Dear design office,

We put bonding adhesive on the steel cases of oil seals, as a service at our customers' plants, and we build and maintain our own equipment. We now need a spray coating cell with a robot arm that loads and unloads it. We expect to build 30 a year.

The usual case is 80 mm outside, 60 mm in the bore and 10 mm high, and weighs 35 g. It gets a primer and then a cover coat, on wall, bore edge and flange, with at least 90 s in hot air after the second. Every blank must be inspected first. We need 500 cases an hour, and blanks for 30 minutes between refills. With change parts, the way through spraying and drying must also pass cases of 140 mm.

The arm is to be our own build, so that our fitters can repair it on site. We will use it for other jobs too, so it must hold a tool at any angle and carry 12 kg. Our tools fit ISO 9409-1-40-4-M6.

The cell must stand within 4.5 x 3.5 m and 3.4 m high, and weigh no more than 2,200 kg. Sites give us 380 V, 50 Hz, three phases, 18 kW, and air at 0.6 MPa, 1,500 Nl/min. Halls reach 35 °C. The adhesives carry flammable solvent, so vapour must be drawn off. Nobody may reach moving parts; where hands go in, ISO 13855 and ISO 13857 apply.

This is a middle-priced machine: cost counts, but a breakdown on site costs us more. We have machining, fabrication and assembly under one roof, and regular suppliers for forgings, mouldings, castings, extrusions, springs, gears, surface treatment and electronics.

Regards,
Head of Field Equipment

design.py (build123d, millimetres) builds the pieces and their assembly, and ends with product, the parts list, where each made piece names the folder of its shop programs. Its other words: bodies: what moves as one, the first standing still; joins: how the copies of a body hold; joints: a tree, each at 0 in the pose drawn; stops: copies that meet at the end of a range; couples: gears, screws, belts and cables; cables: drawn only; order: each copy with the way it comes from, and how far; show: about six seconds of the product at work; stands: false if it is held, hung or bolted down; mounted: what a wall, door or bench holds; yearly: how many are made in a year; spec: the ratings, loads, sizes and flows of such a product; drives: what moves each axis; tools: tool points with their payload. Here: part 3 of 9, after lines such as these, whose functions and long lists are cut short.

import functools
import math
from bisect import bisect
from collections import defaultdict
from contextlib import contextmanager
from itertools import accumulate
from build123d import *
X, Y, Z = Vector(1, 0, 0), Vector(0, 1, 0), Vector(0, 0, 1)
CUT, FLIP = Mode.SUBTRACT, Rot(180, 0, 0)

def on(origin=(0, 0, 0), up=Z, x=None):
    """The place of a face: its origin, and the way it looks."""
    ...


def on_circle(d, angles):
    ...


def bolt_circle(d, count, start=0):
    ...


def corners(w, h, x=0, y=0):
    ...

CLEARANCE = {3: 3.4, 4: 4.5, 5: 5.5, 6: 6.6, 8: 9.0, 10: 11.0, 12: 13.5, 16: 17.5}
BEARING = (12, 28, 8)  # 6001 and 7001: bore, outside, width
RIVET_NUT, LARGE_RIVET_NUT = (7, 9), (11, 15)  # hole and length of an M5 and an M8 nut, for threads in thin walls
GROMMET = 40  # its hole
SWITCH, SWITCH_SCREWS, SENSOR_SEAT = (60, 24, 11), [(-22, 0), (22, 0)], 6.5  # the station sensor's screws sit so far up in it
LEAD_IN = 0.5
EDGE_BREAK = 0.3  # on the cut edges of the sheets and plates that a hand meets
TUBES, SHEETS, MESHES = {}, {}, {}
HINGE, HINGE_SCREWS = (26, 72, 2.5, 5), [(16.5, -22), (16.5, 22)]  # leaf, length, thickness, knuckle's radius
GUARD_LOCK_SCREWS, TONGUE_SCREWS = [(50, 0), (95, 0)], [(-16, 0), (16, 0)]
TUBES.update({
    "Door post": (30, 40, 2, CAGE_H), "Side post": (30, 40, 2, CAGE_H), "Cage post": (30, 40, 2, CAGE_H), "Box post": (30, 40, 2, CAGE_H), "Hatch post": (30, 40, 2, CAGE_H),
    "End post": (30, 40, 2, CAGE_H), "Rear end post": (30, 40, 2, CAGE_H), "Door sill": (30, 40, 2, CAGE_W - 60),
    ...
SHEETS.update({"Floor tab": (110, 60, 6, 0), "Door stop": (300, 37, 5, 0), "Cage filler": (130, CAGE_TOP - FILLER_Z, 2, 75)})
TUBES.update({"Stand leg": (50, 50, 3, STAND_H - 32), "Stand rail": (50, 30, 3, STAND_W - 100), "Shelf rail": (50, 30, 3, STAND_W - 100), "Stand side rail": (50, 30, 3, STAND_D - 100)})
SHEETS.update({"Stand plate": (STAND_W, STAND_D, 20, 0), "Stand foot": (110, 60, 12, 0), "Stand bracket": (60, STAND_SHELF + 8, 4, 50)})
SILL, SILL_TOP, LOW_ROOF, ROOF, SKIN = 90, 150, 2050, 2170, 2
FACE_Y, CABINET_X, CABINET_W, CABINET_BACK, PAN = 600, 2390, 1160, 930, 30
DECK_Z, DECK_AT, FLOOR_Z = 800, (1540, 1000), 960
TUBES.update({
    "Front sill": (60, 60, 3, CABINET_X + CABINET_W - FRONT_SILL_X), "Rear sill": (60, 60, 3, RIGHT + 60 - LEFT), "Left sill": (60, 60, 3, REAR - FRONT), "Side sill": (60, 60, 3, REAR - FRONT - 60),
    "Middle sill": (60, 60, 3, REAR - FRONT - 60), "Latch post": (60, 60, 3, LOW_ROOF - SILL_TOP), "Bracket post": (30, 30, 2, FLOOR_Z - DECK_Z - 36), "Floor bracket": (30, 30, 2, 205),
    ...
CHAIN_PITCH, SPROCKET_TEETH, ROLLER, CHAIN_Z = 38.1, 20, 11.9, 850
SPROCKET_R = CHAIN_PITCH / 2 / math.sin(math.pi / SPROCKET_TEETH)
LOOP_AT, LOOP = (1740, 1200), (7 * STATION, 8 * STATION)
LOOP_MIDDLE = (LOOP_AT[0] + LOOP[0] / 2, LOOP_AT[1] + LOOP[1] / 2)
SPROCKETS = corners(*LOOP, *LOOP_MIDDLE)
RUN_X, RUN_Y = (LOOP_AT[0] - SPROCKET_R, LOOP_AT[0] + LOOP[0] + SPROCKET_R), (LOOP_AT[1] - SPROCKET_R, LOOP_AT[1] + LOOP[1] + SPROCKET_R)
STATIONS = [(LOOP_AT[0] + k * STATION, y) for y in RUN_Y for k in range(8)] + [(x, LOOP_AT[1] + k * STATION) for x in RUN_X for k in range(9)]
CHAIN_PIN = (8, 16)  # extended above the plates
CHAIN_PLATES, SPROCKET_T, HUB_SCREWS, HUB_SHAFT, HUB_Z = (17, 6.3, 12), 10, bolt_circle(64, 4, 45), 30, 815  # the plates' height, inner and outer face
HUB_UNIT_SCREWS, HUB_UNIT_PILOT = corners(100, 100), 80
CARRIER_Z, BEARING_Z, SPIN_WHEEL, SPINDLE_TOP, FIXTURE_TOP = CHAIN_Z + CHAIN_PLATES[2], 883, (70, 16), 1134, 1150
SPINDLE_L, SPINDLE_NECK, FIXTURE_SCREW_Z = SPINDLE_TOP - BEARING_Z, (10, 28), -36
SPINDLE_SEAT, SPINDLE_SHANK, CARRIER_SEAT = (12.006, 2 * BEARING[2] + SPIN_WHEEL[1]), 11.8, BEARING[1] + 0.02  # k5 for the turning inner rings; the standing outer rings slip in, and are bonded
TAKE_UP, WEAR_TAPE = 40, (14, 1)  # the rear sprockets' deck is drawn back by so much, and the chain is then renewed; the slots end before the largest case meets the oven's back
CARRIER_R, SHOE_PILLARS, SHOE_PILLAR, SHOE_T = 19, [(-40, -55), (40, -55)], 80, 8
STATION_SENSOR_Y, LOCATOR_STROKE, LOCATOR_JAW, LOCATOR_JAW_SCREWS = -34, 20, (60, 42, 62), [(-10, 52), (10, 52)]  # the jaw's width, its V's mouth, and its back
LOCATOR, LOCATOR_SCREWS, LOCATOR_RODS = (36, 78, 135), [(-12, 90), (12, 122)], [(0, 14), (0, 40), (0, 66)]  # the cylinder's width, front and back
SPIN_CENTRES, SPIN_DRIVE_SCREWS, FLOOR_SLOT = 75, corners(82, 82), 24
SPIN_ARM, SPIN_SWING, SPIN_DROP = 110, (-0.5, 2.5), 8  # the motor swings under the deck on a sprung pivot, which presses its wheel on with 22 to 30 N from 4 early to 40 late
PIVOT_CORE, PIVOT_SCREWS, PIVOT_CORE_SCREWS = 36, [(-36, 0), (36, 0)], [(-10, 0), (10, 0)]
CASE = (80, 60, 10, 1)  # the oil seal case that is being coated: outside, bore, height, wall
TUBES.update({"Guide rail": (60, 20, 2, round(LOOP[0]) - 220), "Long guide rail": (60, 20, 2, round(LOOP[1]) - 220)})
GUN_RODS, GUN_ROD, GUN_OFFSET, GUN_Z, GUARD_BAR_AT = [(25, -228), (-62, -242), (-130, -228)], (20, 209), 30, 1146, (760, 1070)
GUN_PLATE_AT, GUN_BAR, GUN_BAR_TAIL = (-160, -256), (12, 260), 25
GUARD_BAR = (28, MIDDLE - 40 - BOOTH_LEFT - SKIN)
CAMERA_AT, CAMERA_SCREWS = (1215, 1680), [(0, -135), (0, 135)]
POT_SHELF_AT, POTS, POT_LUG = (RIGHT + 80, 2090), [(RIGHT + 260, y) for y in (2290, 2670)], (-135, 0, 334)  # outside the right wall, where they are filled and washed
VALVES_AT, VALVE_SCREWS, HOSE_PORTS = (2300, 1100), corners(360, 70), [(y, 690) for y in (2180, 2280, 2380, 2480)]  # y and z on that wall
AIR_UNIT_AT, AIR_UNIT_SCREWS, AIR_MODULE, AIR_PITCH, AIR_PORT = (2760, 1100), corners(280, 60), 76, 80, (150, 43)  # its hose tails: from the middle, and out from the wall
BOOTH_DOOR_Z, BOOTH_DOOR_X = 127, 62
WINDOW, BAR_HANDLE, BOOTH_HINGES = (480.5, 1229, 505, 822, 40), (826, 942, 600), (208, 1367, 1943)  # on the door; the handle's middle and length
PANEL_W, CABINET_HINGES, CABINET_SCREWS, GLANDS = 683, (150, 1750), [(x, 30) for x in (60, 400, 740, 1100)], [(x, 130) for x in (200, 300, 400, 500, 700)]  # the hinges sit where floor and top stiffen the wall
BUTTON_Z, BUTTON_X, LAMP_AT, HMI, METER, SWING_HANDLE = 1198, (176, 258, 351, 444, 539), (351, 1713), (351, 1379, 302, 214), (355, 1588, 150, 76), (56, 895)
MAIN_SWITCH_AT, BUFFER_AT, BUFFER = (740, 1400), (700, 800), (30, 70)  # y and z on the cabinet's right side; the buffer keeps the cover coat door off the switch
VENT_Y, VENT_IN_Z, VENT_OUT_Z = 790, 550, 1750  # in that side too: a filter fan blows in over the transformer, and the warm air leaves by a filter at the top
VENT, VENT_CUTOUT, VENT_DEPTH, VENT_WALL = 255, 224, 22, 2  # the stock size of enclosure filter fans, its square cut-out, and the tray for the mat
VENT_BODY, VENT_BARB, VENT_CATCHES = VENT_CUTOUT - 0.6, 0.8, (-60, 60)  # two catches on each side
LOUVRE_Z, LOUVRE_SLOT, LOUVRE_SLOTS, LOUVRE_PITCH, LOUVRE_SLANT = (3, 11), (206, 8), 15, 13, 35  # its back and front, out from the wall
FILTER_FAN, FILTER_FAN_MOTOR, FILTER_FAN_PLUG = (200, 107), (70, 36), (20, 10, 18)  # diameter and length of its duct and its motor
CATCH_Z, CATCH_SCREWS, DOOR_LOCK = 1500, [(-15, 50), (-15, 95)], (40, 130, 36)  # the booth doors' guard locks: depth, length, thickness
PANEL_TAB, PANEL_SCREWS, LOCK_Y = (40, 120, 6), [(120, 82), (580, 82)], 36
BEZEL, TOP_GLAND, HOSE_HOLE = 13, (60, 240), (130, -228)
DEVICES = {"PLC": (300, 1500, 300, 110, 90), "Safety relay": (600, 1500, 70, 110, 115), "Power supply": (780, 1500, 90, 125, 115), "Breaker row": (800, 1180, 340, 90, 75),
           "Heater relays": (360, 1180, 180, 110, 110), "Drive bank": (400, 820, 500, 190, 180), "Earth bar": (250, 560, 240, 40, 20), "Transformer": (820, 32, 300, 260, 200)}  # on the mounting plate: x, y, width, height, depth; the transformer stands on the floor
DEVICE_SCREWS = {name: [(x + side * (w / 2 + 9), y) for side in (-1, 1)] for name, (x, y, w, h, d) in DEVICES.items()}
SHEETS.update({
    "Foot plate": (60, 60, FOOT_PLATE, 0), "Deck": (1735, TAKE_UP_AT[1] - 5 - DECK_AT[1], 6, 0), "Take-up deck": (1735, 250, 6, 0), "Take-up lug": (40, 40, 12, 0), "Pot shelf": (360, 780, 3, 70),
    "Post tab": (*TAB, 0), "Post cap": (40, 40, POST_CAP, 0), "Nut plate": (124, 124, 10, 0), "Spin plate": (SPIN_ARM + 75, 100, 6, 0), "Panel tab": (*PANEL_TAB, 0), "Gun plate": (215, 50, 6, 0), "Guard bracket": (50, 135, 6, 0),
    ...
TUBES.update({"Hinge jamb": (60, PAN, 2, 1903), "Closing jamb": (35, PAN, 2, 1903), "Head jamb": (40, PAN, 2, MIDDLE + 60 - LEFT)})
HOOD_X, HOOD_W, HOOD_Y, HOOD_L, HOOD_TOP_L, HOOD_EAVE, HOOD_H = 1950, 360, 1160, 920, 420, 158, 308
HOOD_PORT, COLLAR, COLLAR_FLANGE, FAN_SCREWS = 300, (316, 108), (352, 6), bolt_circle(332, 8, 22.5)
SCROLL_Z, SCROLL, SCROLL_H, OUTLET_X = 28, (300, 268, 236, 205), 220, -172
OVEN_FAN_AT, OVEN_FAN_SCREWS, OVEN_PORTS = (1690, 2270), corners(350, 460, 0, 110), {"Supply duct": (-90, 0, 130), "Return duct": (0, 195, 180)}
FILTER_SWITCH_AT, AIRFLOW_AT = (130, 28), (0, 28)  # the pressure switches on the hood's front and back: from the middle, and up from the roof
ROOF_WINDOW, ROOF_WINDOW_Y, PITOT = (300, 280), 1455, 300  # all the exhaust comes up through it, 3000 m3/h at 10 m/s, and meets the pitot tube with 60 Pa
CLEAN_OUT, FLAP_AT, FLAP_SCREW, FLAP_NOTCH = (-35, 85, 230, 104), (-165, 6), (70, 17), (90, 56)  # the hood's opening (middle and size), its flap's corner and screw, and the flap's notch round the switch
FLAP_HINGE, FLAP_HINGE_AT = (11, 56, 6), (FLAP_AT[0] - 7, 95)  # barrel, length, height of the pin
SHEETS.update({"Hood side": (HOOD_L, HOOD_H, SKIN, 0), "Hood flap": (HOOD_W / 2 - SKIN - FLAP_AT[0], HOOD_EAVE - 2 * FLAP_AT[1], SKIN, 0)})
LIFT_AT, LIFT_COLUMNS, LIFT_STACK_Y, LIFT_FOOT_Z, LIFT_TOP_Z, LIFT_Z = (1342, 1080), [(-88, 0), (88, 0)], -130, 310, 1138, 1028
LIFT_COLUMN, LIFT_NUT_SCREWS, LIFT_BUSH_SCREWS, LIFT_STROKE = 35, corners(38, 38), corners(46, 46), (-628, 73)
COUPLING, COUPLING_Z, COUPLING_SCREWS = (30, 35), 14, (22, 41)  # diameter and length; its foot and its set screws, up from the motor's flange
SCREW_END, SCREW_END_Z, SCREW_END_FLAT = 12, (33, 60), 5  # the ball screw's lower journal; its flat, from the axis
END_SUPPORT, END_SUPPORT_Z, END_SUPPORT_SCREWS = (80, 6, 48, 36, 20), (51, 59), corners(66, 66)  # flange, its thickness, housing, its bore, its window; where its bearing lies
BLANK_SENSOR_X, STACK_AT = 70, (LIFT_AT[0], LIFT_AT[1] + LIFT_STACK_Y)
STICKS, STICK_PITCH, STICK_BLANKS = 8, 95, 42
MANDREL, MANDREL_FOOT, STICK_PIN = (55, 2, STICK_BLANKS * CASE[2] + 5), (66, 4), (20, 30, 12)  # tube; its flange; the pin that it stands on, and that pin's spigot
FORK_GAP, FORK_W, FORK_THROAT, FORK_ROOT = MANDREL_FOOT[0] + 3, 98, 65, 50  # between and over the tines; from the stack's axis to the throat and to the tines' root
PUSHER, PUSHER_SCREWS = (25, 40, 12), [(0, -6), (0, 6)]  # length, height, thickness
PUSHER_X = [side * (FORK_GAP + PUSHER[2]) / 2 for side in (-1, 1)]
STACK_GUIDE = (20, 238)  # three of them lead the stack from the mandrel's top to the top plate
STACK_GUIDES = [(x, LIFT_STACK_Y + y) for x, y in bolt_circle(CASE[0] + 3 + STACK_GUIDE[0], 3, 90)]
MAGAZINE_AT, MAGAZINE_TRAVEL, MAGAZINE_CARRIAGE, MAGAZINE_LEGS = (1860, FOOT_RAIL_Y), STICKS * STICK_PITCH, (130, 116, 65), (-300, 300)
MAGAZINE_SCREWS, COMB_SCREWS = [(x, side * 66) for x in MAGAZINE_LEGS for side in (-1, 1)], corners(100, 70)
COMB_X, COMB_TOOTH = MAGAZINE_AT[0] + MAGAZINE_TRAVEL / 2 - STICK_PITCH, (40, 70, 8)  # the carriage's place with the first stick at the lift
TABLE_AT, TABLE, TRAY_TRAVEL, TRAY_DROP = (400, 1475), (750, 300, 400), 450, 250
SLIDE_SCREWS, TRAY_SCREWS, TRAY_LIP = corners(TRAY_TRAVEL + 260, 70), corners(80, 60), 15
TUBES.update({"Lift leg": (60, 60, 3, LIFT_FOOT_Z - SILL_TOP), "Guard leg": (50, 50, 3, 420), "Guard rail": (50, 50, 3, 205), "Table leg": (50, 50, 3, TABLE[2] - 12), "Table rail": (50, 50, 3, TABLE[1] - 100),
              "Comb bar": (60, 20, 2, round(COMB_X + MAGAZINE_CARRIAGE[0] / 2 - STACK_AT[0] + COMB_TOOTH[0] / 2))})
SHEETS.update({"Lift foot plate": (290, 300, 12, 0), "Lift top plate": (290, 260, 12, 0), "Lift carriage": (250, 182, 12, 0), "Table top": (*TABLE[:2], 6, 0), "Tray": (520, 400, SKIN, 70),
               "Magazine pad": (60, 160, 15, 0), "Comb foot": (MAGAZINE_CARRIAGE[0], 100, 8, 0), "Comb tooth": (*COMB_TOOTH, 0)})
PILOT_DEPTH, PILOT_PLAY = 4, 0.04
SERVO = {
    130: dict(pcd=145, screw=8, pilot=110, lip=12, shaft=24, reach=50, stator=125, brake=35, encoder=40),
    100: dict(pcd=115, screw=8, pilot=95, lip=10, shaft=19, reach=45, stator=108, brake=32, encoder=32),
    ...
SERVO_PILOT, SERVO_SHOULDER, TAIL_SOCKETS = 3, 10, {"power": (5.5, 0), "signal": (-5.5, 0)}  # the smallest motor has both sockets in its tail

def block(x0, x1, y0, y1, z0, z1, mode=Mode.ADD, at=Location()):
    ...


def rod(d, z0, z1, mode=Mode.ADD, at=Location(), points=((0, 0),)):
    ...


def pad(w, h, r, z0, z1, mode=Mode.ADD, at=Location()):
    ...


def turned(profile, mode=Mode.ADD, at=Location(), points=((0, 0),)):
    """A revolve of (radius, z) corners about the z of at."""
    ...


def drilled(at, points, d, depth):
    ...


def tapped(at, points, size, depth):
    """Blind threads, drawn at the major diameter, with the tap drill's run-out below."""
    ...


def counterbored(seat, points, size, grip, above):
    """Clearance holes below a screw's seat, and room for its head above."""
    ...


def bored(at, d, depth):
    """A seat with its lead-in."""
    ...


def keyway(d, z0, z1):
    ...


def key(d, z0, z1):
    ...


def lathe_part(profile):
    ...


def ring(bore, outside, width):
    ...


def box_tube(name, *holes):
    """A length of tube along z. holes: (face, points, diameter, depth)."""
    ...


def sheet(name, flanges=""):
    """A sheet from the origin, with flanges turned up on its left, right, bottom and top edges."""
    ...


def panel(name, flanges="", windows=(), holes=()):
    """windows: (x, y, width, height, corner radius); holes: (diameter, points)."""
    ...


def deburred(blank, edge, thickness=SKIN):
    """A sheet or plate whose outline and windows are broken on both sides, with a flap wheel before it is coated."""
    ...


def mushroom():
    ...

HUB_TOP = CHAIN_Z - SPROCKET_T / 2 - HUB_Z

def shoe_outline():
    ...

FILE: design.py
def make_station_shoe():
    """The datum of the loading station, with the sensor that finds a carrier hung under it."""
    with BuildPart() as shoe:
        extrude(shoe_outline(), SHOE_T)
        rod(4, 0, SHOE_T, CUT, Pos(0, STATION_SENSOR_Y), SWITCH_SCREWS)
    return shoe.part


def make_locator_jaw():
    """Its V of 90 degrees presses a carrier on the station shoe, and centres it along the chain from 15 away."""
    width, mouth, back = LOCATOR_JAW
    apex = CARRIER_R * math.sqrt(2)
    front = apex - mouth / 2
    with BuildPart() as jaw:
        with BuildSketch():
            Polygon((-width / 2, front), (-mouth / 2, front), (0, apex), (mouth / 2, front), (width / 2, front), (width / 2, back), (-width / 2, back), align=None)
        extrude(amount=SHOE_T)
        rod(CLEARANCE[5], 0, SHOE_T, CUT, points=LOCATOR_JAW_SCREWS)
    return jaw.part


LOCATOR_NAME, LOCATOR_AXIS = "guided air cylinder 20 x 25, 188 N at 6 bar, two Ex m reed switches", on(up=-Y)  # z toward the chain, y up


def make_locator_cylinder():
    width, front, back = LOCATOR
    with BuildPart() as cylinder:
        block(-width / 2, width / 2, front, back, 0, SHOE_PILLAR - 1)
        rod(10.1, 2 - back, -front, CUT, LOCATOR_AXIS, LOCATOR_RODS)
        rod(5, 0, 12, CUT, points=LOCATOR_SCREWS)
    return cylinder.part


def make_locator_slide():
    width, front, back = LOCATOR
    with BuildPart() as slide_plate:
        block(3 - width / 2, width / 2 - 3, front - 11, front - 1, 2, SHOE_PILLAR)
        rod(10, 3 - back, 1 - front, at=LOCATOR_AXIS, points=LOCATOR_RODS)
        drilled(Pos(0, LOCATOR_STROKE, SHOE_PILLAR), LOCATOR_JAW_SCREWS, 5, 12)
    return slide_plate.part


def make_shoe_pillar():
    with BuildPart() as pillar:
        with BuildSketch():
            RegularPolygon(5, 6, major_radius=False)
        extrude(amount=SHOE_PILLAR)
        rod(6, -7, 0)
        rod(6, SHOE_PILLAR - 14, SHOE_PILLAR, CUT)
    return pillar.part


def wear_tape(rail):
    with BuildPart() as tape:
        block(0, TUBES[rail][3], -WEAR_TAPE[0] / 2, WEAR_TAPE[0] / 2, 0, WEAR_TAPE[1])
    return tape.part


def make_wear_tape():
    return wear_tape("Guide rail")


def make_long_wear_tape():
    return wear_tape("Long guide rail")


def spindle_profile(stock=0.0):
    """A head, a ground seat for the bearings and the wheel, a shank over which they slip, and a neck for the fixture."""
    r, seat, shank = SPINDLE_SEAT[0] / 2 + stock, SPINDLE_SEAT[1], SPINDLE_SHANK / 2
    neck, shoulder = SPINDLE_NECK[0] / 2 - 0.02, SPINDLE_L - SPINDLE_NECK[1]
    return [(0, -2), (7.5, -2), (7.5, 0), (r, 0), (r, seat), (shank, seat + 1), (shank, shoulder - 0.3), (shank - 0.3, shoulder), (neck, shoulder), (neck, SPINDLE_L - LEAD_IN), (neck - LEAD_IN, SPINDLE_L), (0, SPINDLE_L)]


def make_spindle():
    return lathe_part(spindle_profile())


def make_seal_case():
    outside, bore, height, wall = CASE
    return lathe_part([(bore / 2, 0), (outside / 2, 0), (outside / 2, height), (outside / 2 - wall, height), (outside / 2 - wall, wall), (bore / 2, wall)])


def make_chain():
    height, inner, outer = CHAIN_PLATES
    with BuildPart() as chain:
        for z in (-outer, inner):
            with BuildSketch(Plane.XY.offset(z)), Locations(LOOP_MIDDLE):
                for side, mode in ((1, Mode.ADD), (-1, CUT)):
                    r = SPROCKET_R + side * height / 2
                    RectangleRounded(LOOP[0] + 2 * r, LOOP[1] + 2 * r, r, mode=mode)
            extrude(amount=outer - inner)
        pins = [(LOOP_AT[0] + k * CHAIN_PITCH, y) for y in RUN_Y for k in range(36)] + [(x, LOOP_AT[1] + k * CHAIN_PITCH) for x in RUN_X for k in range(41)]
        pins += [(x + dx, y + dy) for q, (x, y) in enumerate(SPROCKETS) for dx, dy in on_circle(2 * SPROCKET_R, [90 * q + 360 * k / SPROCKET_TEETH for k in range(1, 5)])]
        rod(ROLLER, -inner, inner, points=pins)
        rod(CHAIN_PIN[0] + 0.05, outer, outer + CHAIN_PIN[1], points=STATIONS)
    return chain.part


def hub_case(length):
    """Hangs under the deck, its pilot through it."""
    with BuildPart() as case:
        pad(124, 124, 12, -14, 0)
        rod(HUB_UNIT_PILOT, 0, 6)
        rod(112 if length > 100 else 76, -length, -14)
        rod(40.1, -length, 6, CUT)
        rod(62.1, -50.05, -19.95, CUT)
        rod(CLEARANCE[8], -14, 0, CUT, points=HUB_UNIT_SCREWS)
        if length > 100:
            rod(SERVO[80]["pilot"], -length, 4 - length, CUT)
            rod(5, -length, 12 - length, CUT, points=servo_holes(80))
    return case.part


def hub_shaft():
    top = HUB_END.position.Z
    with BuildPart() as shaft:
        rod(40, -70, HUB_Z - DECK_Z)
        rod(62, -50, -20)
        rod(HUB_SHAFT, 0, top)
        key(HUB_SHAFT, HUB_Z - DECK_Z + 2, top - 1)
        drilled(Pos(0, 0, top), [(0, 0)], 8, 20)
    return shaft.part


HUB_END, GEARBOX_LENGTH = Pos(0, 0, HUB_Z - DECK_Z + HUB_TOP + 9.5), 140


def make_idler_case():
    return hub_case(72)


def make_idler_shaft():
    return hub_shaft()


def make_gearbox_case():
    return hub_case(GEARBOX_LENGTH)


def make_gearbox_output():
    return hub_shaft()


def make_gearbox_input():
    with BuildPart() as sun:
        rod(40, SERVO_SHOULDER, GEARBOX_LENGTH - 70.2)
        rod(SERVO[80]["shaft"], 0, SERVO[80]["reach"] + 1, CUT)
        keyway(SERVO[80]["shaft"], 0, SERVO[80]["reach"] + 1)
    return sun.part


def make_hub_washer():
    return ring(8.5, 42, 4)


def make_spin_motor():
    with BuildPart() as motor:
        pad(100, 100, 6, -8, 0)
        rod(66, -130, -8)
        rod(30, 0, 80)
        rod(12.1, 40, 80, CUT)
        rod(20.1, 49.95, 60.05, CUT)
        rod(CLEARANCE[5], -8, 0, CUT, points=SPIN_DRIVE_SCREWS)
    return motor.part

def make_friction_wheel():
    z = BEARING_Z + 2 * BEARING[2] + 3 - DECK_Z + SPIN_DROP
    with BuildPart() as wheel:
        rod(12, 41, z)
        rod(20, 50, 60)
        rod(2 * SPIN_CENTRES - SPIN_WHEEL[0] + 1.2, z, z + 11)  # the tyre is squeezed 0.6
    return wheel.part


def make_spin_plate():
    middle = SHEETS["Spin plate"][1] / 2
    here = lambda points, along=0: [(middle + along + x, middle + y) for x, y in points]
    return panel("Spin plate", holes=[(86, here([(0, 0)])), (5, here(SPIN_DRIVE_SCREWS)), (CLEARANCE[6], here(PIVOT_CORE_SCREWS, SPIN_ARM))])


PIVOT_NAME = "rubber-sprung tensioner pivot on a flange, 0.7 N m a degree, preloaded 3 degrees against its stop"
PIVOT_END = on((0, 0, -SPIN_DROP), -Z)


def make_spin_pivot():
    with BuildPart() as case:
        pad(90, 50, 8, 0, 6)
        pad(50, 50, 8, 6, 60)
        rod(PIVOT_CORE + 0.1, 0, 55, CUT)
        rod(PIVOT_CORE + 6.1, 9.95, 20.05, CUT)
        for angle in SPIN_SWING:
            block(0, 22.5, -2, 2, 29.9, 40.1, CUT, Rot(0, 0, -angle))  # the stop's pocket
        rod(CLEARANCE[6], 0, 6, CUT, points=PIVOT_SCREWS)
    return case.part


def make_spin_pivot_core():
    with BuildPart() as core:
        rod(PIVOT_CORE, -SPIN_DROP, 54)
        rod(PIVOT_CORE + 6, 10, 20)
        block(0, 22, -2, 2, 30, 40)
        drilled(PIVOT_END, PIVOT_CORE_SCREWS, 6, 14)
    return core.part


# Spraying


def round_bar(d, length):
    with BuildPart() as bar:
        rod(d, 0, length)
    return bar.part


GUN_ROD_PROFILE = [(0, 0), (GUN_ROD[0] / 2, 0), (GUN_ROD[0] / 2, GUN_ROD[1] - 4), (GUN_ROD[0] / 2 - 4, GUN_ROD[1]), (0, GUN_ROD[1])]


def make_gun_rod():
    return lathe_part(GUN_ROD_PROFILE)


def make_gun_bar():
    return round_bar(*GUN_BAR)


def make_guard_bar():
    return round_bar(*GUARD_BAR)


SWIVEL_NAME, GUN_FITTINGS = "swivel clamp for rods of 20 and 12 mm, stainless, with toothed faces", [(-7, 0), (7, 0)]  # adhesive and air


def make_rod_clamp():
    with BuildPart() as clamp:
        rod(32, -14, 14)
        block(12, GUN_OFFSET - 12, -12, 12, -12, 12)
        rod(10, 14, 22, at=on(up=-Y))  # clamp screw
        rod(GUN_ROD[0], -14, 14, CUT)
        rod(8, GUN_OFFSET - 18, GUN_OFFSET, CUT, on(up=X))
    return clamp.part


def make_bar_clamp():
    with BuildPart() as clamp:
        Box(24, 24, 24)
        rod(8, -18, 0, at=on(up=X))  # pivot
        rod(10, 0, 18, at=on(up=X))  # clamp screw
        rod(GUN_BAR[0], -12, 12, CUT)
    return clamp.part


def make_spray_gun():
    """Fires along y, and is clamped on its bar by the cross hole."""
    with BuildPart() as gun:
        turned([(0, -48), (13, -48), (14, -46), (14, 34), (12, 36), (12, 48), (4, 54), (0, 54)], at=on(up=Y))
        block(-15, 15, -12, 12, -15, 15)
        rod(10, 0, 21, at=on(up=X))  # clamp screw
        rod(8, -62, -48, at=on(up=Y), points=GUN_FITTINGS)
        rod(GUN_BAR[0], -15, 15, CUT)
    return gun.part


def make_pressure_pot():
    with BuildPart() as pot:
        turned([(0, 0), (125, 0), (125, 300), (145, 300), (145, 322), (110, 340), (35, 352), (35, 440), (0, 440)])
        turned([(0, 6), (120, 6), (120, 300), (0, 300)], CUT)
        rod(24, 330, 390, points=bolt_circle(170, 2))
        rod(22, 322, 362, points=bolt_circle(262, 4, 45))
        rod(12, 322, POT_LUG[2], points=[POT_LUG[:2]])  # earth terminal
    return pot.part


def make_valve_island():
    with BuildPart() as island:
        block(-170, 170, -50, 50, 0, 35)
        pad(380, 100, 4, 0, 3)
        rod(CLEARANCE[5], 0, 3, CUT, points=VALVE_SCREWS)
        with BuildSketch(Plane.XY.offset(35)), GridLocations(20, 0, 16, 1):
            Rectangle(17, 90)
        extrude(amount=45)
    return island.part


AIR_UNIT_NAME = "air service unit G3/4, 5000 Nl/min: padlockable shut-off and exhaust valve, filter regulator, two-channel monitored dump valve 24 V with soft start, Ex ec"
AIR_UPRIGHT = on((0, 0, AIR_PORT[1]), Y, X)


def make_air_unit():
    """The air comes in at +x, and passes the hand valve, the filter regulator and the dump valve."""
    half, top = AIR_MODULE / 2, AIR_PORT[1] + AIR_MODULE / 2
    with BuildPart() as unit:
        pad(300, 80, 4, 0, 3)
        for k in (-1, 0, 1):
            pad(AIR_MODULE, AIR_MODULE, 8, 3, top, at=Pos(k * AIR_PITCH, 0))
        for d, end in ((40, AIR_PORT[0] - 24), (20, AIR_PORT[0])):
            rod(d, -end, end, at=on((0, 0, AIR_PORT[1]), X))
        turned([(0, -170), (18, -170), (30, -155), (30, -half), (25, -half), (25, 110), (0, 110)], at=AIR_UPRIGHT)  # bowl and regulator
        rod(50, top, top + 18)  # gauge
        rod(36, -130, -half, at=AIR_UPRIGHT, points=[(-AIR_PITCH, 0), (AIR_PITCH, 0)])  # silencers
        rod(28, half, half + 45, at=AIR_UPRIGHT, points=[(x - AIR_PITCH, 0) for x in (-17, 17)])  # solenoids
        knob = AIR_UPRIGHT * Pos(AIR_PITCH, 0, half)
        rod(52, 0, 12, at=knob)
        pad(60, 14, 5, 12, 32, at=knob)
        rod(8, -8, 8, CUT, knob * on((18, 0, 22), Y))  # for the padlock
        rod(CLEARANCE[5], 0, 3, CUT, points=AIR_UNIT_SCREWS)
    return unit.part


def make_inspection_camera():
    with BuildPart() as camera:
        pad(40, 290, 4, 0, 4)
        block(-20, 20, -120, 120, 4, 34)
        block(-28, 28, 10, 110, 34, 96)
        rod(44, -10, 60, at=on((0, 0, 66), -Y))
        rod(CLEARANCE[5], 0, 4, CUT, points=CAMERA_SCREWS)
    return camera.part


# Doors and cabinet. Each pan is drawn from its outer face, so its x runs from the right as seen from outside.

BOOTH_DOOR_W = SHEETS["Booth door"][0]
BAR_SCREWS = [(BOOTH_DOOR_W - BAR_HANDLE[0], BAR_HANDLE[1] + side * BAR_HANDLE[2] / 2) for side in (-1, 1)]


def make_booth_door(edge=EDGE_BREAK):
    hinges = [(BOOTH_DOOR_W + 1 - x, z - BOOTH_DOOR_Z + y) for z in BOOTH_HINGES for x, y in HINGE_SCREWS]
    return deburred(panel("Booth door", "lrbt", [WINDOW], [(RIVET_NUT[0], hinges), (CLEARANCE[8], BAR_SCREWS)]), edge)


def make_window():
    with BuildPart() as pane:
        pad(WINDOW[2] + 40, WINDOW[3] + 40, 50, 0, 5)
    return pane.part


def make_handle_end():
    with BuildPart() as end:
        pad(30, 44, 8, 0, 58)
        rod(22, 0, 22, CUT, on((0, 0, 42), Y))
        rod(8, 0, 14, CUT)
    return end.part


def make_handle_bar():
    return ring(19, 22, BAR_HANDLE[2])


def make_cabinet_shell(edge=EDGE_BREAK):
    depth = SHEETS["Cabinet shell"][3]
    with BuildPart() as shell:
        sheet("Cabinet shell", "lr")
        drilled(on((CABINET_W, 0, depth + 1.5), X, Z), [(-x, SKIN - z - y) for z in CABINET_HINGES for x, y in HINGE_SCREWS], RIVET_NUT[0], SKIN)
        for (y, z), d in ((MAIN_SWITCH_AT, 22.5), (BUFFER_AT, LARGE_RIVET_NUT[0])):
            drilled(on((CABINET_W, z - SILL_TOP - SKIN, CABINET_BACK - y), X), [(0, 0)], d, SKIN)
        for z in (VENT_IN_Z, VENT_OUT_Z):
            pad(VENT_CUTOUT, VENT_CUTOUT, SKIN, -SKIN, 0, CUT, on((CABINET_W, z - SILL_TOP - SKIN, CABINET_BACK - VENT_Y), X))
    return deburred(shell.part, edge)


FILTER_FAN_NAME = "enclosure filter fan 255 x 255, motor 230 V 40 W, 2600 rpm, 230 m3/h, IP54, with G3 mat, snap-off louvre, finger guard, thermal cut-out and keyed plug, for a 224 x 224 cut-out"


def vent_filter():
    """A louvre on a tray, whose catches snap behind the sheet. The louvre is prised off from outside to change the mat in the tray; mat and seal are not drawn"""
    (back, front), (length, gap), pocket = LOUVRE_Z, LOUVRE_SLOT, VENT_BODY - 2 * VENT_WALL
    pad(VENT, VENT, 6, 0, front)
    pad(VENT_BODY, VENT_BODY, 3, -VENT_DEPTH, 0)
    for turn in range(0, 360, 90):
        for along in VENT_CATCHES:
            with BuildSketch(Plane(Rot(0, 0, turn) * on((VENT_BODY / 2, along, -SKIN - 0.3), -Y))) as catch:
                Polygon((0, -8), ((VENT_CUTOUT - VENT_BODY) / 2 + VENT_BARB, 0), (0, 0), align=None)
            extrude(catch.sketch, 8, both=True)
    pad(pocket, pocket, 1, VENT_WALL - VENT_DEPTH, back, CUT)
    for k in range(LOUVRE_SLOTS):  # slanted, so that drips run off outward
        block(-length / 2, length / 2, -gap / 2, gap / 2, -front, front, CUT, Pos(0, (k - (LOUVRE_SLOTS - 1) / 2) * LOUVRE_PITCH, (back + front) / 2) * Rot(LOUVRE_SLANT, 0, 0))
    rod(FILTER_FAN[0] - 2 * VENT_WALL, -VENT_DEPTH, 0, CUT)
    for turn in (0, 90):  # ribs behind the mat
        block(-pocket / 2, pocket / 2, -2, 2, -VENT_DEPTH, VENT_WALL - VENT_DEPTH, at=Rot(0, 0, turn))


def make_outlet_filter():
    with BuildPart() as outlet:
        vent_filter()
    return outlet.part


def make_filter_fan():
    (d, depth), (motor, length), (width, thick, high) = FILTER_FAN, FILTER_FAN_MOTOR, FILTER_FAN_PLUG
    with BuildPart() as housing:
        vent_filter()
        rod(d, -depth, -VENT_DEPTH)
        rod(d - 2 * VENT_WALL, -depth, -VENT_DEPTH, CUT)
        with BuildSketch(Plane.XY.offset(-depth)):  # finger guard
            for r in range(motor // 2 + 9, d // 2 - 9, 9)[::-1]:
                Circle(r)
                Circle(r - VENT_WALL, mode=CUT)
            with PolarLocations(0, 2, 45, 180):
                Rectangle(d - VENT_WALL, 6)
        extrude(amount=4)
        rod(motor, -depth, length - depth)
        rod(8.1, length - depth - 20, length - depth, CUT)
        rod(14.1, length - depth - 14.05, length - depth - 7.95, CUT)
        block(-width / 2, width / 2, d / 2 - 1, d / 2 + thick, -depth, high - depth)  # plug
    return housing.part


def make_filter_fan_impeller():
    """It stands on the motor's face, and blows toward it."""
    hub, tip, high = FILTER_FAN_MOTOR[0], FILTER_FAN[0] / 2 - 3 * VENT_WALL, 40
    with BuildPart() as wheel:
        rod(hub, 1, high)
        for turn in range(0, 360, 72):
            block(hub / 2 - 8, tip - 3, -26, 26, -1, 1, at=Pos(0, 0, high / 2) * Rot(0, 0, turn) * Rot(35, 0, 0))
        rod(8, -18, 1)
        rod(14, -14, -8)
    return wheel.part


MAIN_SWITCH_NAME = "main switch 63 A, three poles and neutral, with padlockable handle and clamp nut for a 22.5 hole"


def make_main_switch():
    with BuildPart() as contacts:
        pad(70, 70, 4, -75, -SKIN)
        rod(22, -14, -SKIN, CUT)
    return contacts.part


def make_main_switch_plate():
    with BuildPart() as plate:
        pad(66, 66, 6, 0, 10)
        rod(22, -14, 0)
    return plate.part


def make_main_switch_knob():
    with BuildPart() as knob:
        rod(52, 10, 20)
        pad(14, 60, 5, 20, 34)
        rod(8, -8, 8, CUT, on((0, 18, 27), X))  # for the padlock
    return knob.part


def make_door_buffer():
    d, length = BUFFER
    return lathe_part([(0, -12), (4, -12), (4, 0), (d / 2, 0), (d / 2, length), (0, length)])


def make_cabinet_top(edge=EDGE_BREAK):
    return deburred(panel("Cabinet top", holes=[(GROMMET, [TOP_GLAND]), (CLEARANCE[6], PANEL_SCREWS)]), edge)


def make_cabinet_floor(edge=EDGE_BREAK):
    return deburred(panel("Cabinet floor", holes=[(GROMMET, GLANDS), (CLEARANCE[8], CABINET_SCREWS), (CLEARANCE[6], PANEL_SCREWS)]), edge)


def make_panel_tab():
    return panel("Panel tab", holes=[(6, [(PANEL_TAB[0] / 2, PANEL_SCREWS[0][1] + 20)])])


def make_door_catch():
    """A guard lock, with the slot for the door's tongue in its front."""
    depth, length, thick = DOOR_LOCK
    with BuildPart() as catch:
        pad(depth, length, 3, 0, thick, at=Pos(-depth / 2, length / 2 - 24))
        block(-depth, -12, -14, 14, thick / 2 - 3, thick / 2 + 3, CUT)
        counterbored(Pos(0, 0, 3), CATCH_SCREWS, 5, 3, thick)
    return catch.part


def make_actuator_pad():
    width, height = SHEETS["Actuator pad"][:2]
    return panel("Actuator pad", holes=[(5, [(x + width / 2, y + height / 2) for x, y in TONGUE_SCREWS])])


def make_operator_panel():
    cutouts = [(PANEL_W - x, y, w - 2 * BEZEL, h - 2 * BEZEL, 3) for x, y, w, h in (HMI, METER)]
    fixings = [spot for x, y, w, h in (HMI, METER) for spot in corners(w - BEZEL, h - BEZEL, PANEL_W - x, y)]
    return panel("Operator panel", "lrbt", cutouts, [(22.5, [(PANEL_W - x, y) for x, y in [LAMP_AT, *((x, BUTTON_Z) for x in BUTTON_X)]]), (CLEARANCE[4], fixings)])


def make_cabinet_door(edge=EDGE_BREAK):
    width, height, t, depth = SHEETS["Cabinet door"]
    with BuildPart() as door:
        sheet("Cabinet door", "lrbt")
        pad(25, 150, 3, 0, t, CUT, Pos(width - SWING_HANDLE[0], SWING_HANDLE[1]))
        drilled(on((0, 0, depth + 1.5), -X, Z), [(-x, z - 3 + y) for z in CABINET_HINGES for x, y in HINGE_SCREWS], RIVET_NUT[0], t)
    return deburred(door.part, edge)


def make_mounting_plate():
    return panel("Mounting plate", "lr", holes=[(RIVET_NUT[0], [(SHEETS["Mounting plate"][0] - x, y) for points in DEVICE_SCREWS.values() for x, y in points])])


def device(name):
    x, y, width, height, depth = DEVICES[name]
    with BuildPart() as unit:
        pad(width + 34, 24, 3, 0, 3)
        pad(width, height, 3, 0, depth)
        for side in (-1, 1):
            block(6 - width / 2, width / 2 - 6, side * (height / 2 - 12) - 7, side * (height / 2 - 12) + 7, depth, depth + 10)  # terminals
        rod(CLEARANCE[5], 0, 3, CUT, points=bolt_circle(width + 18, 2))
    return unit.part


def make_plc():
    return device("PLC")


def make_safety_relay():
    return device("Safety relay")


def make_power_supply():
    return device("Power supply")


def make_breaker_row():
    return device("Breaker row")


def make_heater_relays():
    return device("Heater relays")


def make_drive_bank():
    return device("Drive bank")


def make_earth_bar():
    return device("Earth bar")


def make_transformer():
    return device("Transformer")


def panel_device(head, height):
    """For a 22.5 hole; the nut behind clamps it on the sheet."""
    return lathe_part([(0, -45), (11, -45), (11, 0), (head / 2, 0), (head / 2, height - 2), (head / 2 - 2, height), (0, height)])


def panel_screen(width, height, depth):
    with BuildPart() as bezel:
        pad(width, height, 6, 0, 8)
        pad(width - 2 * BEZEL - 1, height - 2 * BEZEL - 1, 3, -depth, 0)
        rod(4, 0, 6.5, CUT, points=corners(width - BEZEL, height - BEZEL))
        pad(0.8 * width, 0.72 * height, 1, 6, 8, CUT)
    return bezel.part


def bezel_threads(width, height):
    return female(4, corners(width - BEZEL, height - BEZEL), 6.5, on(up=-Z))


def screen_glass(width, height):
    with BuildPart() as glass:
        pad(0.8 * width, 0.72 * height, 1, 6, 7)
    return glass.part


def make_button():
    return panel_device(58, 10)


def make_button_lens():
    return round_bar(28, 5)


def make_selector():
    with BuildPart() as switch:
        add(panel_device(58, 10))
        pad(9, 36, 3, 10, 26, at=Rot(0, 0, 45))
    return switch.part


def make_stop_collar():
    return panel_device(76, 5)


def make_stop_button():
    return mushroom()


def make_touchscreen():
    return panel_screen(*HMI[2:], 45)


def make_touchscreen_glass():
    return screen_glass(*HMI[2:])


def make_meter():
    return panel_screen(*METER[2:], 45)


def make_meter_glass():
    return screen_glass(*METER[2:])


def make_swing_handle():
    with BuildPart() as lock:
        pad(40, 204, 14, 0, 10)
        pad(24.6, 149.6, 3, -18, 0)
        rod(14.1, -18, 10, CUT, Pos(0, LOCK_Y))
        block(-2, 17, LOCK_Y - 2, LOCK_Y + 17, 2.95, 7.05, CUT)  # a quarter turn
    return lock.part


def make_lock_lever():
    with BuildPart() as lever:
        pad(22, 140, 8, 10.05, 20, at=Pos(0, -58))
        rod(14, -PAN - 0.2, 10.05)
        block(0, 16, -2, 2, 3, 7)
        block(-4, 4, -4, 4, -PAN - 3, -PAN - 0.2)
        rod(5, -PAN - 3, 9 - PAN, CUT)
    return lever.part


def make_lock_tongue():
    with BuildPart() as tongue:
        pad(82, 20, 6, -3, 0, at=Pos(-31, 0))
        chamfer(tongue.faces().sort_by(Axis.Z)[-1].edges(), 1.5)
        block(-4.05, 4.05, -4.05, 4.05, -3, 0, CUT)
    return tongue.part


# Hood and fans

HOOD_LINE = [(-HOOD_L / 2, 0), (-HOOD_L / 2, HOOD_EAVE), (-HOOD_TOP_L / 2, HOOD_H), (HOOD_TOP_L / 2, HOOD_H), (HOOD_L / 2, HOOD_EAVE), (HOOD_L / 2, 0)]


def make_hood_side(edge=EDGE_BREAK):
    with BuildPart() as side:
        with BuildSketch(), Locations((HOOD_L / 2, 0)):
            Polygon(*HOOD_LINE[::-1], align=None)
        extrude(amount=SKIN)
    return deburred(side.part, edge)


def make_hood():
    """Drawn upside down, as it is bent: its top lies on z = 0."""
    with BuildPart() as hood:
        with BuildSketch(Plane.XZ):
            with BuildLine():
                FilletPolyline(*((x, HOOD_H - z) for x, z in [(HOOD_LINE[0][0], -9), *HOOD_LINE[1:-1], (HOOD_LINE[-1][0], -9)]), radius=2 * SKIN)
                Line((HOOD_L / 2, HOOD_H + 9), (-HOOD_L / 2, HOOD_H + 9))
            make_face()
            offset(amount=-SKIN, mode=CUT)
            with Locations((0, HOOD_H)):
                Rectangle(2 * HOOD_L, 20, align=(Align.CENTER, Align.MIN), mode=CUT)
        extrude(amount=HOOD_W / 2 - SKIN, both=True)
        rod(HOOD_PORT, 0, SKIN, CUT)
        for side, (y, z) in ((-1, FILTER_SWITCH_AT), (1, AIRFLOW_AT)):
            end = on((side * HOOD_L / 2, y, HOOD_H - z), side * X)
            drilled(end, SWITCH_SCREWS, RIVET_NUT[0], SKIN)
            drilled(end, [(0, 0)], 9, SKIN)
        front = on((-HOOD_L / 2, 0, HOOD_H), -X)
        pad(*CLEAN_OUT[2:], 10, -SKIN, 0, CUT, front * Pos(*CLEAN_OUT[:2]))
        drilled(front, [FLAP_SCREW], RIVET_NUT[0], SKIN)
    return hood.part


def make_hood_flap(edge=EDGE_BREAK):
    """Shuts the hood's clean-out opening; the suction draws it tight."""
    return deburred(panel("Hood flap", windows=[(SHEETS["Hood flap"][0], 0, 2 * FLAP_NOTCH[0], 2 * FLAP_NOTCH[1], 4)], holes=[(CLEARANCE[5], [(FLAP_SCREW[0] - FLAP_AT[0], FLAP_SCREW[1] - FLAP_AT[1])])]), edge)


FLAP_HINGE_NAME = "weld-on lift-off hinge 56 x 11, steel"
FLAP_PIN = on((0, 0, FLAP_HINGE[2]), Y)


def make_flap_hinge_pin():
    d, length, high = FLAP_HINGE
    with BuildPart() as half:
        rod(d, -length / 2, 0, at=FLAP_PIN)
        block(-4, 4, -length / 2, 0, 0, high)
        rod(6, 0, 22, at=FLAP_PIN)
    return half.part


def make_flap_hinge_eye():
    d, length, high = FLAP_HINGE
    with BuildPart() as half:
        rod(d, 0, length / 2, at=FLAP_PIN)
        block(0, 22, 0, length / 2, SKIN, SKIN + 3)
        rod(6.1, 0, 23, CUT, FLAP_PIN)
    return half.part


def pressure_switch(probe):
    with BuildPart() as case:
        pad(60, 30, 4, 0, 3)
        pad(32, 44, 4, 0, 34, at=Pos(0, 7))
        rod(8, -probe, 0)
        rod(CLEARANCE[5], 0, 3, CUT, points=SWITCH_SCREWS)
    return case.part


def make_airflow_switch():
    """Reads the flow itself, between the two rows of holes of its pitot tube."""
    return pressure_switch(PITOT)


def make_filter_switch():
    """Reads the hood's suction, which rises as either filter blinds."""
    return pressure_switch(30)


def make_collar():
    return ring(COLLAR[0] - 2 * SKIN, *COLLAR)


def make_collar_flange():
    with BuildPart() as flange:
        add(ring(HOOD_PORT, *COLLAR_FLANGE))
        rod(CLEARANCE[6], 0, COLLAR_FLANGE[1], CUT, points=FAN_SCREWS)
    return flange.part


def scroll(radii, outlet, inset=0):
    """A fan's spiral, from its outlet on -y round by +x to the tongue."""
    a, b, c, d = (r - inset for r in radii)
    with BuildSketch() as outline:
        with BuildLine():
            spiral = [p for k, (r0, r1) in enumerate(((a, b), (b, c), (c, d))) for p in (on_circle(2 * r0, [90 * k - 90])[0], on_circle(r0 + r1, [90 * k - 45])[0])]
            Spline(*spiral, (-d, 0), on_circle(2 * d - 14, [200])[0], tangents=[(1, 0), (0.3, -1)])
            tongue = on_circle(2 * d - 14, [200])[0]
            Polyline(tongue, (outlet + inset, tongue[1] - 8), (outlet + inset, -a), (0, -a))
        make_face()
    return outline.sketch


def fan_motor(d, length, gland=X):
    with BuildPart() as motor:
        turned([(0, 0), (d / 2 + 24, 0), (d / 2 + 24, 10), (d / 2 - 7, 12), (d / 2 - 7, 0.62 * length), (d / 2, 0.63 * length), (d / 2, length - 22), (d / 2 - 20, length), (0, length)])
        with BuildSketch(Plane.XY.offset(16)), PolarLocations(d / 2 - 5, 20):
            Rectangle(12, 4)
        extrude(amount=0.62 * length - 20)
        rod(0.72 * d, d / 2 - 20, d / 2 + 80, at=on((0, 0, 0.36 * length), -Y))  # terminal box
        rod(34, 0, 0.36 * d + 42, at=on((0, -d / 2 - 50, 0.3 * length), gland))
        rod(24.1, 0, 60, CUT)
        rod(40.1, 29.95, 40.05, CUT)
    return motor.part


EXHAUST_NAME, OVEN_FAN_NAME = "centrifugal exhaust fan with Ex d motor 380 V 1.5 kW, 2900 rpm", "hot-air circulating fan for solvent ovens, Ex d motor 380 V 0.75 kW, sheathed heater 9 kW T3 with thermocouple, thermostat and thermal cut-out"


def make_exhaust_fan():
    z0, z1, mouth = SCROLL_Z, SCROLL_Z + SCROLL_H, on((OUTLET_X, -SCROLL[0] + 112, SCROLL_Z + SCROLL_H / 2), -X)
    with BuildPart() as casing:
        extrude(Pos(0, 0, z0) * scroll(SCROLL, OUTLET_X), SCROLL_H, dir=Z)
        extrude(Pos(0, 0, z0 + 3) * scroll(SCROLL, OUTLET_X, 3), SCROLL_H - 6, dir=Z, mode=CUT)
        for z in (z0 - 2, z1 - 1):
            extrude(Pos(0, 0, z) * scroll(SCROLL, OUTLET_X + 12, -9), 3, dir=Z)  # the seams' lips
        pad(250, SCROLL_H + 26, 2, 0, 5, at=mouth)
        pad(204, SCROLL_H - 20, 2, -8, 5, CUT, mouth)
        turned([(0, 0), (COLLAR_FLANGE[0] / 2, 0), (COLLAR_FLANGE[0] / 2, 8), (156, 8), (156, z0), (0, z0)])
        rod(290, 0, z0 + 3, CUT)
        rod(30, z1 - 4, z1 + 2, CUT)
        rod(6, 0, 8, CUT, points=FAN_SCREWS)
    return casing.part


def impeller(d, width):
    with BuildPart() as wheel:
        rod(d, -20, -16)
        rod(d, -width, 3 - width)
        rod(d - 60, -width, 3 - width, CUT)
        with BuildSketch(Plane.XY.offset(3 - width)), PolarLocations(d / 2 - 17, 24):
            Rectangle(36, 2, rotation=35)
        extrude(amount=width - 23)
        rod(24, -20, 58)
        rod(40, 30, 40)
    return wheel.part


def make_exhaust_impeller():
    return impeller(330, 200)


def make_oven_impeller():
    return impeller(300, 140)


def make_exhaust_motor():
    return fan_motor(150, 225)


OVEN_FAN_Z = 250


def make_oven_fan():
    axis = on((0, -80, OVEN_FAN_Z), Y)
    with BuildPart() as casing:
        pad(410, 500, 10, 0, 4, at=Pos(0, 110))
        rod(350, 0, 160, at=axis)
        block(-175, -10, -80, 80, 4, OVEN_FAN_Z)
        block(-115, 115, 80, 305, 4, OVEN_FAN_Z + 95)  # heater box
        rod(344, 3, 157, CUT, axis)
        rod(170, 150, 170, CUT, axis)
        rod(30, 0, 3, CUT, axis)
        block(-112, 112, 83, 302, 4, OVEN_FAN_Z + 92, CUT)
        for x, y, d in OVEN_PORTS.values():
            rod(d + 1, 0, OVEN_FAN_Z - 40 if y == 0 else 5, CUT, Pos(x, y))
        rod(CLEARANCE[8], 0, 4, CUT, points=OVEN_FAN_SCREWS)
    return casing.part


def make_oven_motor():
    return fan_motor(140, 220, -X)


# Blank lift and tray changer

LIFT_PLATES = {"Lift foot plate": (145, 160), "Lift top plate": (145, 195), "Lift carriage": (125, PUSHER[0] / 2 - LIFT_STACK_Y)}  # where the screw's axis lies in each


def lift_plate(name, *holes):
    x, y = LIFT_PLATES[name]
    return panel(name, holes=[(d, [(x + px, y + py) for px, py in points]) for d, points in holes])


def make_lift_foot_plate(edge=EDGE_BREAK):
    return deburred(lift_plate("Lift foot plate", (SERVO[60]["pilot"] + 0.3, [(0, 0)]), (4, servo_holes(60)), (5, END_SUPPORT_SCREWS), (CLEARANCE[10], LIFT_COLUMNS)), edge, SHEETS["Lift foot plate"][2])


def make_lift_top_plate(edge=EDGE_BREAK):
    stack = Pos(*LIFT_PLATES["Lift top plate"]) * Pos(0, LIFT_STACK_Y)
    with BuildPart() as plate:
        add(lift_plate("Lift top plate", (CASE[0] + 6, [(0, LIFT_STACK_Y)]), (4, [(BLANK_SENSOR_X + y, LIFT_STACK_Y + x) for x, y in SWITCH_SCREWS]), (CLEARANCE[10], LIFT_COLUMNS), (36.5, [(0, 0)]),
                       (CLEARANCE[5], LIFT_NUT_SCREWS), (CLEARANCE[6], STACK_GUIDES)))
        pad(FORK_GAP + 2 * PUSHER[2] + 4, PUSHER[0] + 4, 2, 0, SHEETS["Lift top plate"][2], CUT, stack)  # the pushers rise through it
    return deburred(plate.part, edge, SHEETS["Lift top plate"][2])


def make_lift_carriage():
    """Its front is a fork, which rises past the comb's tooth and between the sticks to either side."""
    (width, _, thick, _), stack = SHEETS["Lift carriage"], Pos(*LIFT_PLATES["Lift carriage"]) * Pos(0, LIFT_STACK_Y)
    with BuildPart() as carriage:
        add(lift_plate("Lift carriage", (36.5, [(0, 0)]), (5, LIFT_NUT_SCREWS + [(x + px, py) for x, _ in LIFT_COLUMNS for px, py in LIFT_BUSH_SCREWS]), (52.5, LIFT_COLUMNS),
                       (CLEARANCE[5], [(x, LIFT_STACK_Y + y) for x in PUSHER_X for _, y in PUSHER_SCREWS])))
        pad(FORK_GAP, 2 * FORK_THROAT, 10, 0, thick, CUT, stack)
        for side in (-1, 1):
            pad(width, 2 * FORK_ROOT, 6, 0, thick, CUT, stack * Pos(side * (FORK_W + width) / 2, 0))
    return carriage.part


MANDREL_SPIGOT = MANDREL[0] / 2 - MANDREL[1] - 0.15
MANDREL_FOOT_PROFILE = [(STICK_PIN[0] / 2 + 0.1, 1), (STICK_PIN[0] / 2 + 1.1, 0), (MANDREL_FOOT[0] / 2, 0), (MANDREL_FOOT[0] / 2, MANDREL_FOOT[1]), (MANDREL_SPIGOT, MANDREL_FOOT[1]),
                        (MANDREL_SPIGOT, STICK_PIN[1] - LEAD_IN), (MANDREL_SPIGOT - LEAD_IN, STICK_PIN[1]), (STICK_PIN[0] / 2 + 0.1, STICK_PIN[1])]
STICK_PIN_PROFILE = [(0, -COMB_TOOTH[2]), (STICK_PIN[2] / 2, -COMB_TOOTH[2]), (STICK_PIN[2] / 2, 0), (STICK_PIN[0] / 2, 0), (STICK_PIN[0] / 2, STICK_PIN[1] - 5), (STICK_PIN[0] / 2 - 3, STICK_PIN[1]), (0, STICK_PIN[1])]
STACK_GUIDE_PROFILE = [(0, 0), (STACK_GUIDE[0] / 2, 0), (STACK_GUIDE[0] / 2, STACK_GUIDE[1] - 14), (STACK_GUIDE[0] / 2 - 5, STACK_GUIDE[1]), (0, STACK_GUIDE[1])]
STICK_PIN_AT = (COMB_TOOTH[0] / 2, COMB_TOOTH[1] - COMB_TOOTH[0] / 2)


def make_stack_mandrel():
    """With its foot it is a stick, on which the blanks are threaded at the bench and carried to the magazine."""
    d, wall, length = MANDREL
    return ring(d - 2 * wall, d, length)


def make_mandrel_foot():
    return lathe_part(MANDREL_FOOT_PROFILE)


def make_blank_stack():
    """The blanks of a full stick, drawn as one"""
    return ring(CASE[1], CASE[0], STICK_BLANKS * CASE[2])


def make_stick_pin():
    """Plug-welded from under its tooth."""
    return lathe_part(STICK_PIN_PROFILE)


def make_comb_tooth():
    return panel("Comb tooth", holes=[(STICK_PIN[2] + 0.2, [STICK_PIN_AT])])


def make_comb_bar():
    return box_tube("Comb bar")


def make_comb_foot():
    width, depth = SHEETS["Comb foot"][:2]
    return panel("Comb foot", holes=[(CLEARANCE[6], [(x + width / 2, y + depth / 2) for x, y in COMB_SCREWS])])


def make_magazine_pad():
    width, depth = SHEETS["Magazine pad"][:2]
    return panel("Magazine pad", holes=[(6, [(width / 2, y + depth / 2) for _, y in MAGAZINE_SCREWS[:2]])])

MAGAZINE_NAME = f"electric ball screw slide 100 wide, stroke {MAGAZINE_TRAVEL}, lead 10, pitch moment 300 N m, with folded 200 W servo and absolute encoder, Ex ec"
MAGAZINE_END = (MAGAZINE_TRAVEL + MAGAZINE_CARRIAGE[0]) / 2


def make_magazine_slide():
    end = MAGAZINE_END
    with BuildPart() as unit:
        block(-end, end, -46, 46, 0, 50)
        block(-end, end, -52, 52, 30, 42)
        block(-end - 20, -end, -52, 52, 0, 62)
        block(end, end + 20, -52, 124, 0, 62)  # belt case
        block(end - 115, end, 64, 124, 0, 60)  # motor
        for x in MAGAZINE_LEGS:
            pad(40, 152, 4, 0, 8, at=Pos(x, 0))
        rod(CLEARANCE[6], 0, 8, CUT, points=MAGAZINE_SCREWS)
    return unit.part


def make_magazine_carriage():
    length, width, top = MAGAZINE_CARRIAGE
    with BuildPart() as carriage:
        block(-length / 2, length / 2, -width / 2, width / 2, 22, top)
        block(-length / 2, length / 2, -46.05, 46.05, 22, 50.05, CUT)
        block(-length / 2, length / 2, -52.05, 52.05, 29.95, 42.05, CUT)
        drilled(Pos(0, 0, top), COMB_SCREWS, 6, 13)
    return carriage.part


def make_stack_guide():
    """Hangs from the top plate, with its lead-in down."""
    with BuildPart() as guide:
        turned(STACK_GUIDE_PROFILE)
        tapped(on(up=-Z), [(0, 0)], 6, 15)
    return guide.part


def make_stack_pusher():
    """One on each tine bears under the lowest blank, and lifts the last one through the top plate."""
    length, height, thick = PUSHER
    with BuildPart() as pusher:
        block(-thick / 2, thick / 2, -length / 2, length / 2, 0, height)
        tapped(on(up=-Z), PUSHER_SCREWS, 5, 11)
    return pusher.part


LIFT_COLUMN_L = LIFT_TOP_Z - LIFT_FOOT_Z - 12


def make_lift_column():
    with BuildPart() as column:
        rod(LIFT_COLUMN, 0, LIFT_COLUMN_L)
        for end in (Pos(0, 0, LIFT_COLUMN_L), on(up=-Z)):
            tapped(end, [(0, 0)], 10, 22)
    return column.part


def flanged_bush(bore, outside, flange, length, screws):
    with BuildPart() as bush:
        pad(flange, flange, 6, 0, 10)
        rod(outside, -length, 0)
        rod(bore, -length, 10, CUT)
        rod(CLEARANCE[5], 0, 10, CUT, points=screws)
    return bush.part


BALL_SCREW_NAME, SUPPORT_Z = "ball screw 20 x 5, 813 long, with nut and flanged fixed-end support", LIFT_TOP_Z - LIFT_FOOT_Z


def make_screw_support():
    with BuildPart() as support:
        pad(50, 50, 6, -10, 0)
        rod(36, 0, 20)
        rod(12.1, -10, 18.1, CUT)
        rod(20.1, 1.95, 10.05, CUT)
        rod(5, -10, 0, CUT, points=LIFT_NUT_SCREWS)
    return support.part


def make_screw_end_support():
    """Centred in the motor's hole. The screw's journal floats along its bearing; a key reaches the coupling through the window."""
    (flange, thick, housing, room, window), foot = END_SUPPORT, SHEETS["Lift foot plate"][2]
    with BuildPart() as support:
        pad(flange, flange, 6, foot, foot + thick)
        rod(housing, foot, END_SUPPORT_Z[1])
        rod(SERVO[60]["pilot"] - PILOT_PLAY, foot - PILOT_DEPTH, foot)
        rod(room, 0, END_SUPPORT_Z[0], CUT)
        bored(Pos(0, 0, END_SUPPORT_Z[1]), SCREW_END + 0.04, END_SUPPORT_Z[1])
        block(-window / 2, window / 2, 0, flange, foot + thick, END_SUPPORT_Z[0], CUT)
        rod(CLEARANCE[5], foot, foot + thick, CUT, points=END_SUPPORT_SCREWS)
    return support.part


def make_lift_coupling():
    """Keyed on the motor's shaft; its upper set screw bears on the ball screw's flat."""
    (d, length), shaft, middle = COUPLING, SERVO[60]["shaft"], COUPLING_Z + COUPLING[1] / 2
    with BuildPart() as coupling:
        rod(d, COUPLING_Z, COUPLING_Z + length)
        bored(on((0, 0, COUPLING_Z), -Z), shaft + 0.02, length / 2)
        keyway(shaft, COUPLING_Z, middle)
        bored(Pos(0, 0, COUPLING_Z + length), SCREW_END + 0.02, length / 2)
        for z in COUPLING_SCREWS:
            drilled(on((0, d / 2, z), Y), [(0, 0)], 4, d / 2)
    return coupling.part


def make_linear_bush():
    return flanged_bush(LIFT_COLUMN + 0.05, 52, 62, 90, LIFT_BUSH_SCREWS)


def make_ball_nut():
    return flanged_bush(20.1, 36, 50, 40, LIFT_NUT_SCREWS)


def make_ball_screw():
    with BuildPart() as screw:
        turned(sleeve_profile(0, SCREW_END, SCREW_END_Z[1]), at=Pos(0, 0, SCREW_END_Z[0]))
        block(-SCREW_END, SCREW_END, SCREW_END_FLAT, SCREW_END, 0, COUPLING_Z + COUPLING[1], CUT)
        rod(20, SCREW_END_Z[1], SUPPORT_Z - 10.1)
        rod(12, SUPPORT_Z - 11, SUPPORT_Z + 18)
        rod(20, SUPPORT_Z + 2, SUPPORT_Z + 10)  # bearings and lock nut
    return screw.part


def make_table_top(edge=EDGE_BREAK):
    return deburred(panel("Table top", holes=[(6, [(x + TABLE[0] / 2, y + TABLE[1] / 2) for x, y in SLIDE_SCREWS])]), edge, SHEETS["Table top"][2])


def make_tray(edge=EDGE_BREAK):
    """The pan that holds the parts tray; its edge toward the hatch is low, so that the tray slides out over it."""
    width, length, t, depth = SHEETS["Tray"]
    with BuildPart() as pan:
        sheet("Tray", "lrbt")
        block(0, t, 0, length, TRAY_LIP, depth, CUT)
        rod(CLEARANCE[6], 0, t, CUT, Pos(width / 2, length / 2), TRAY_SCREWS)
    return deburred(pan.part, edge)


def make_parts_tray():
    with BuildPart() as parts_tray:
        pad(500, 380, 10, 0, 40)
        pad(494, 374, 8, 6, 40, CUT)
        pad(470, 350, 10, 0, 4, CUT)
    return parts_tray.part
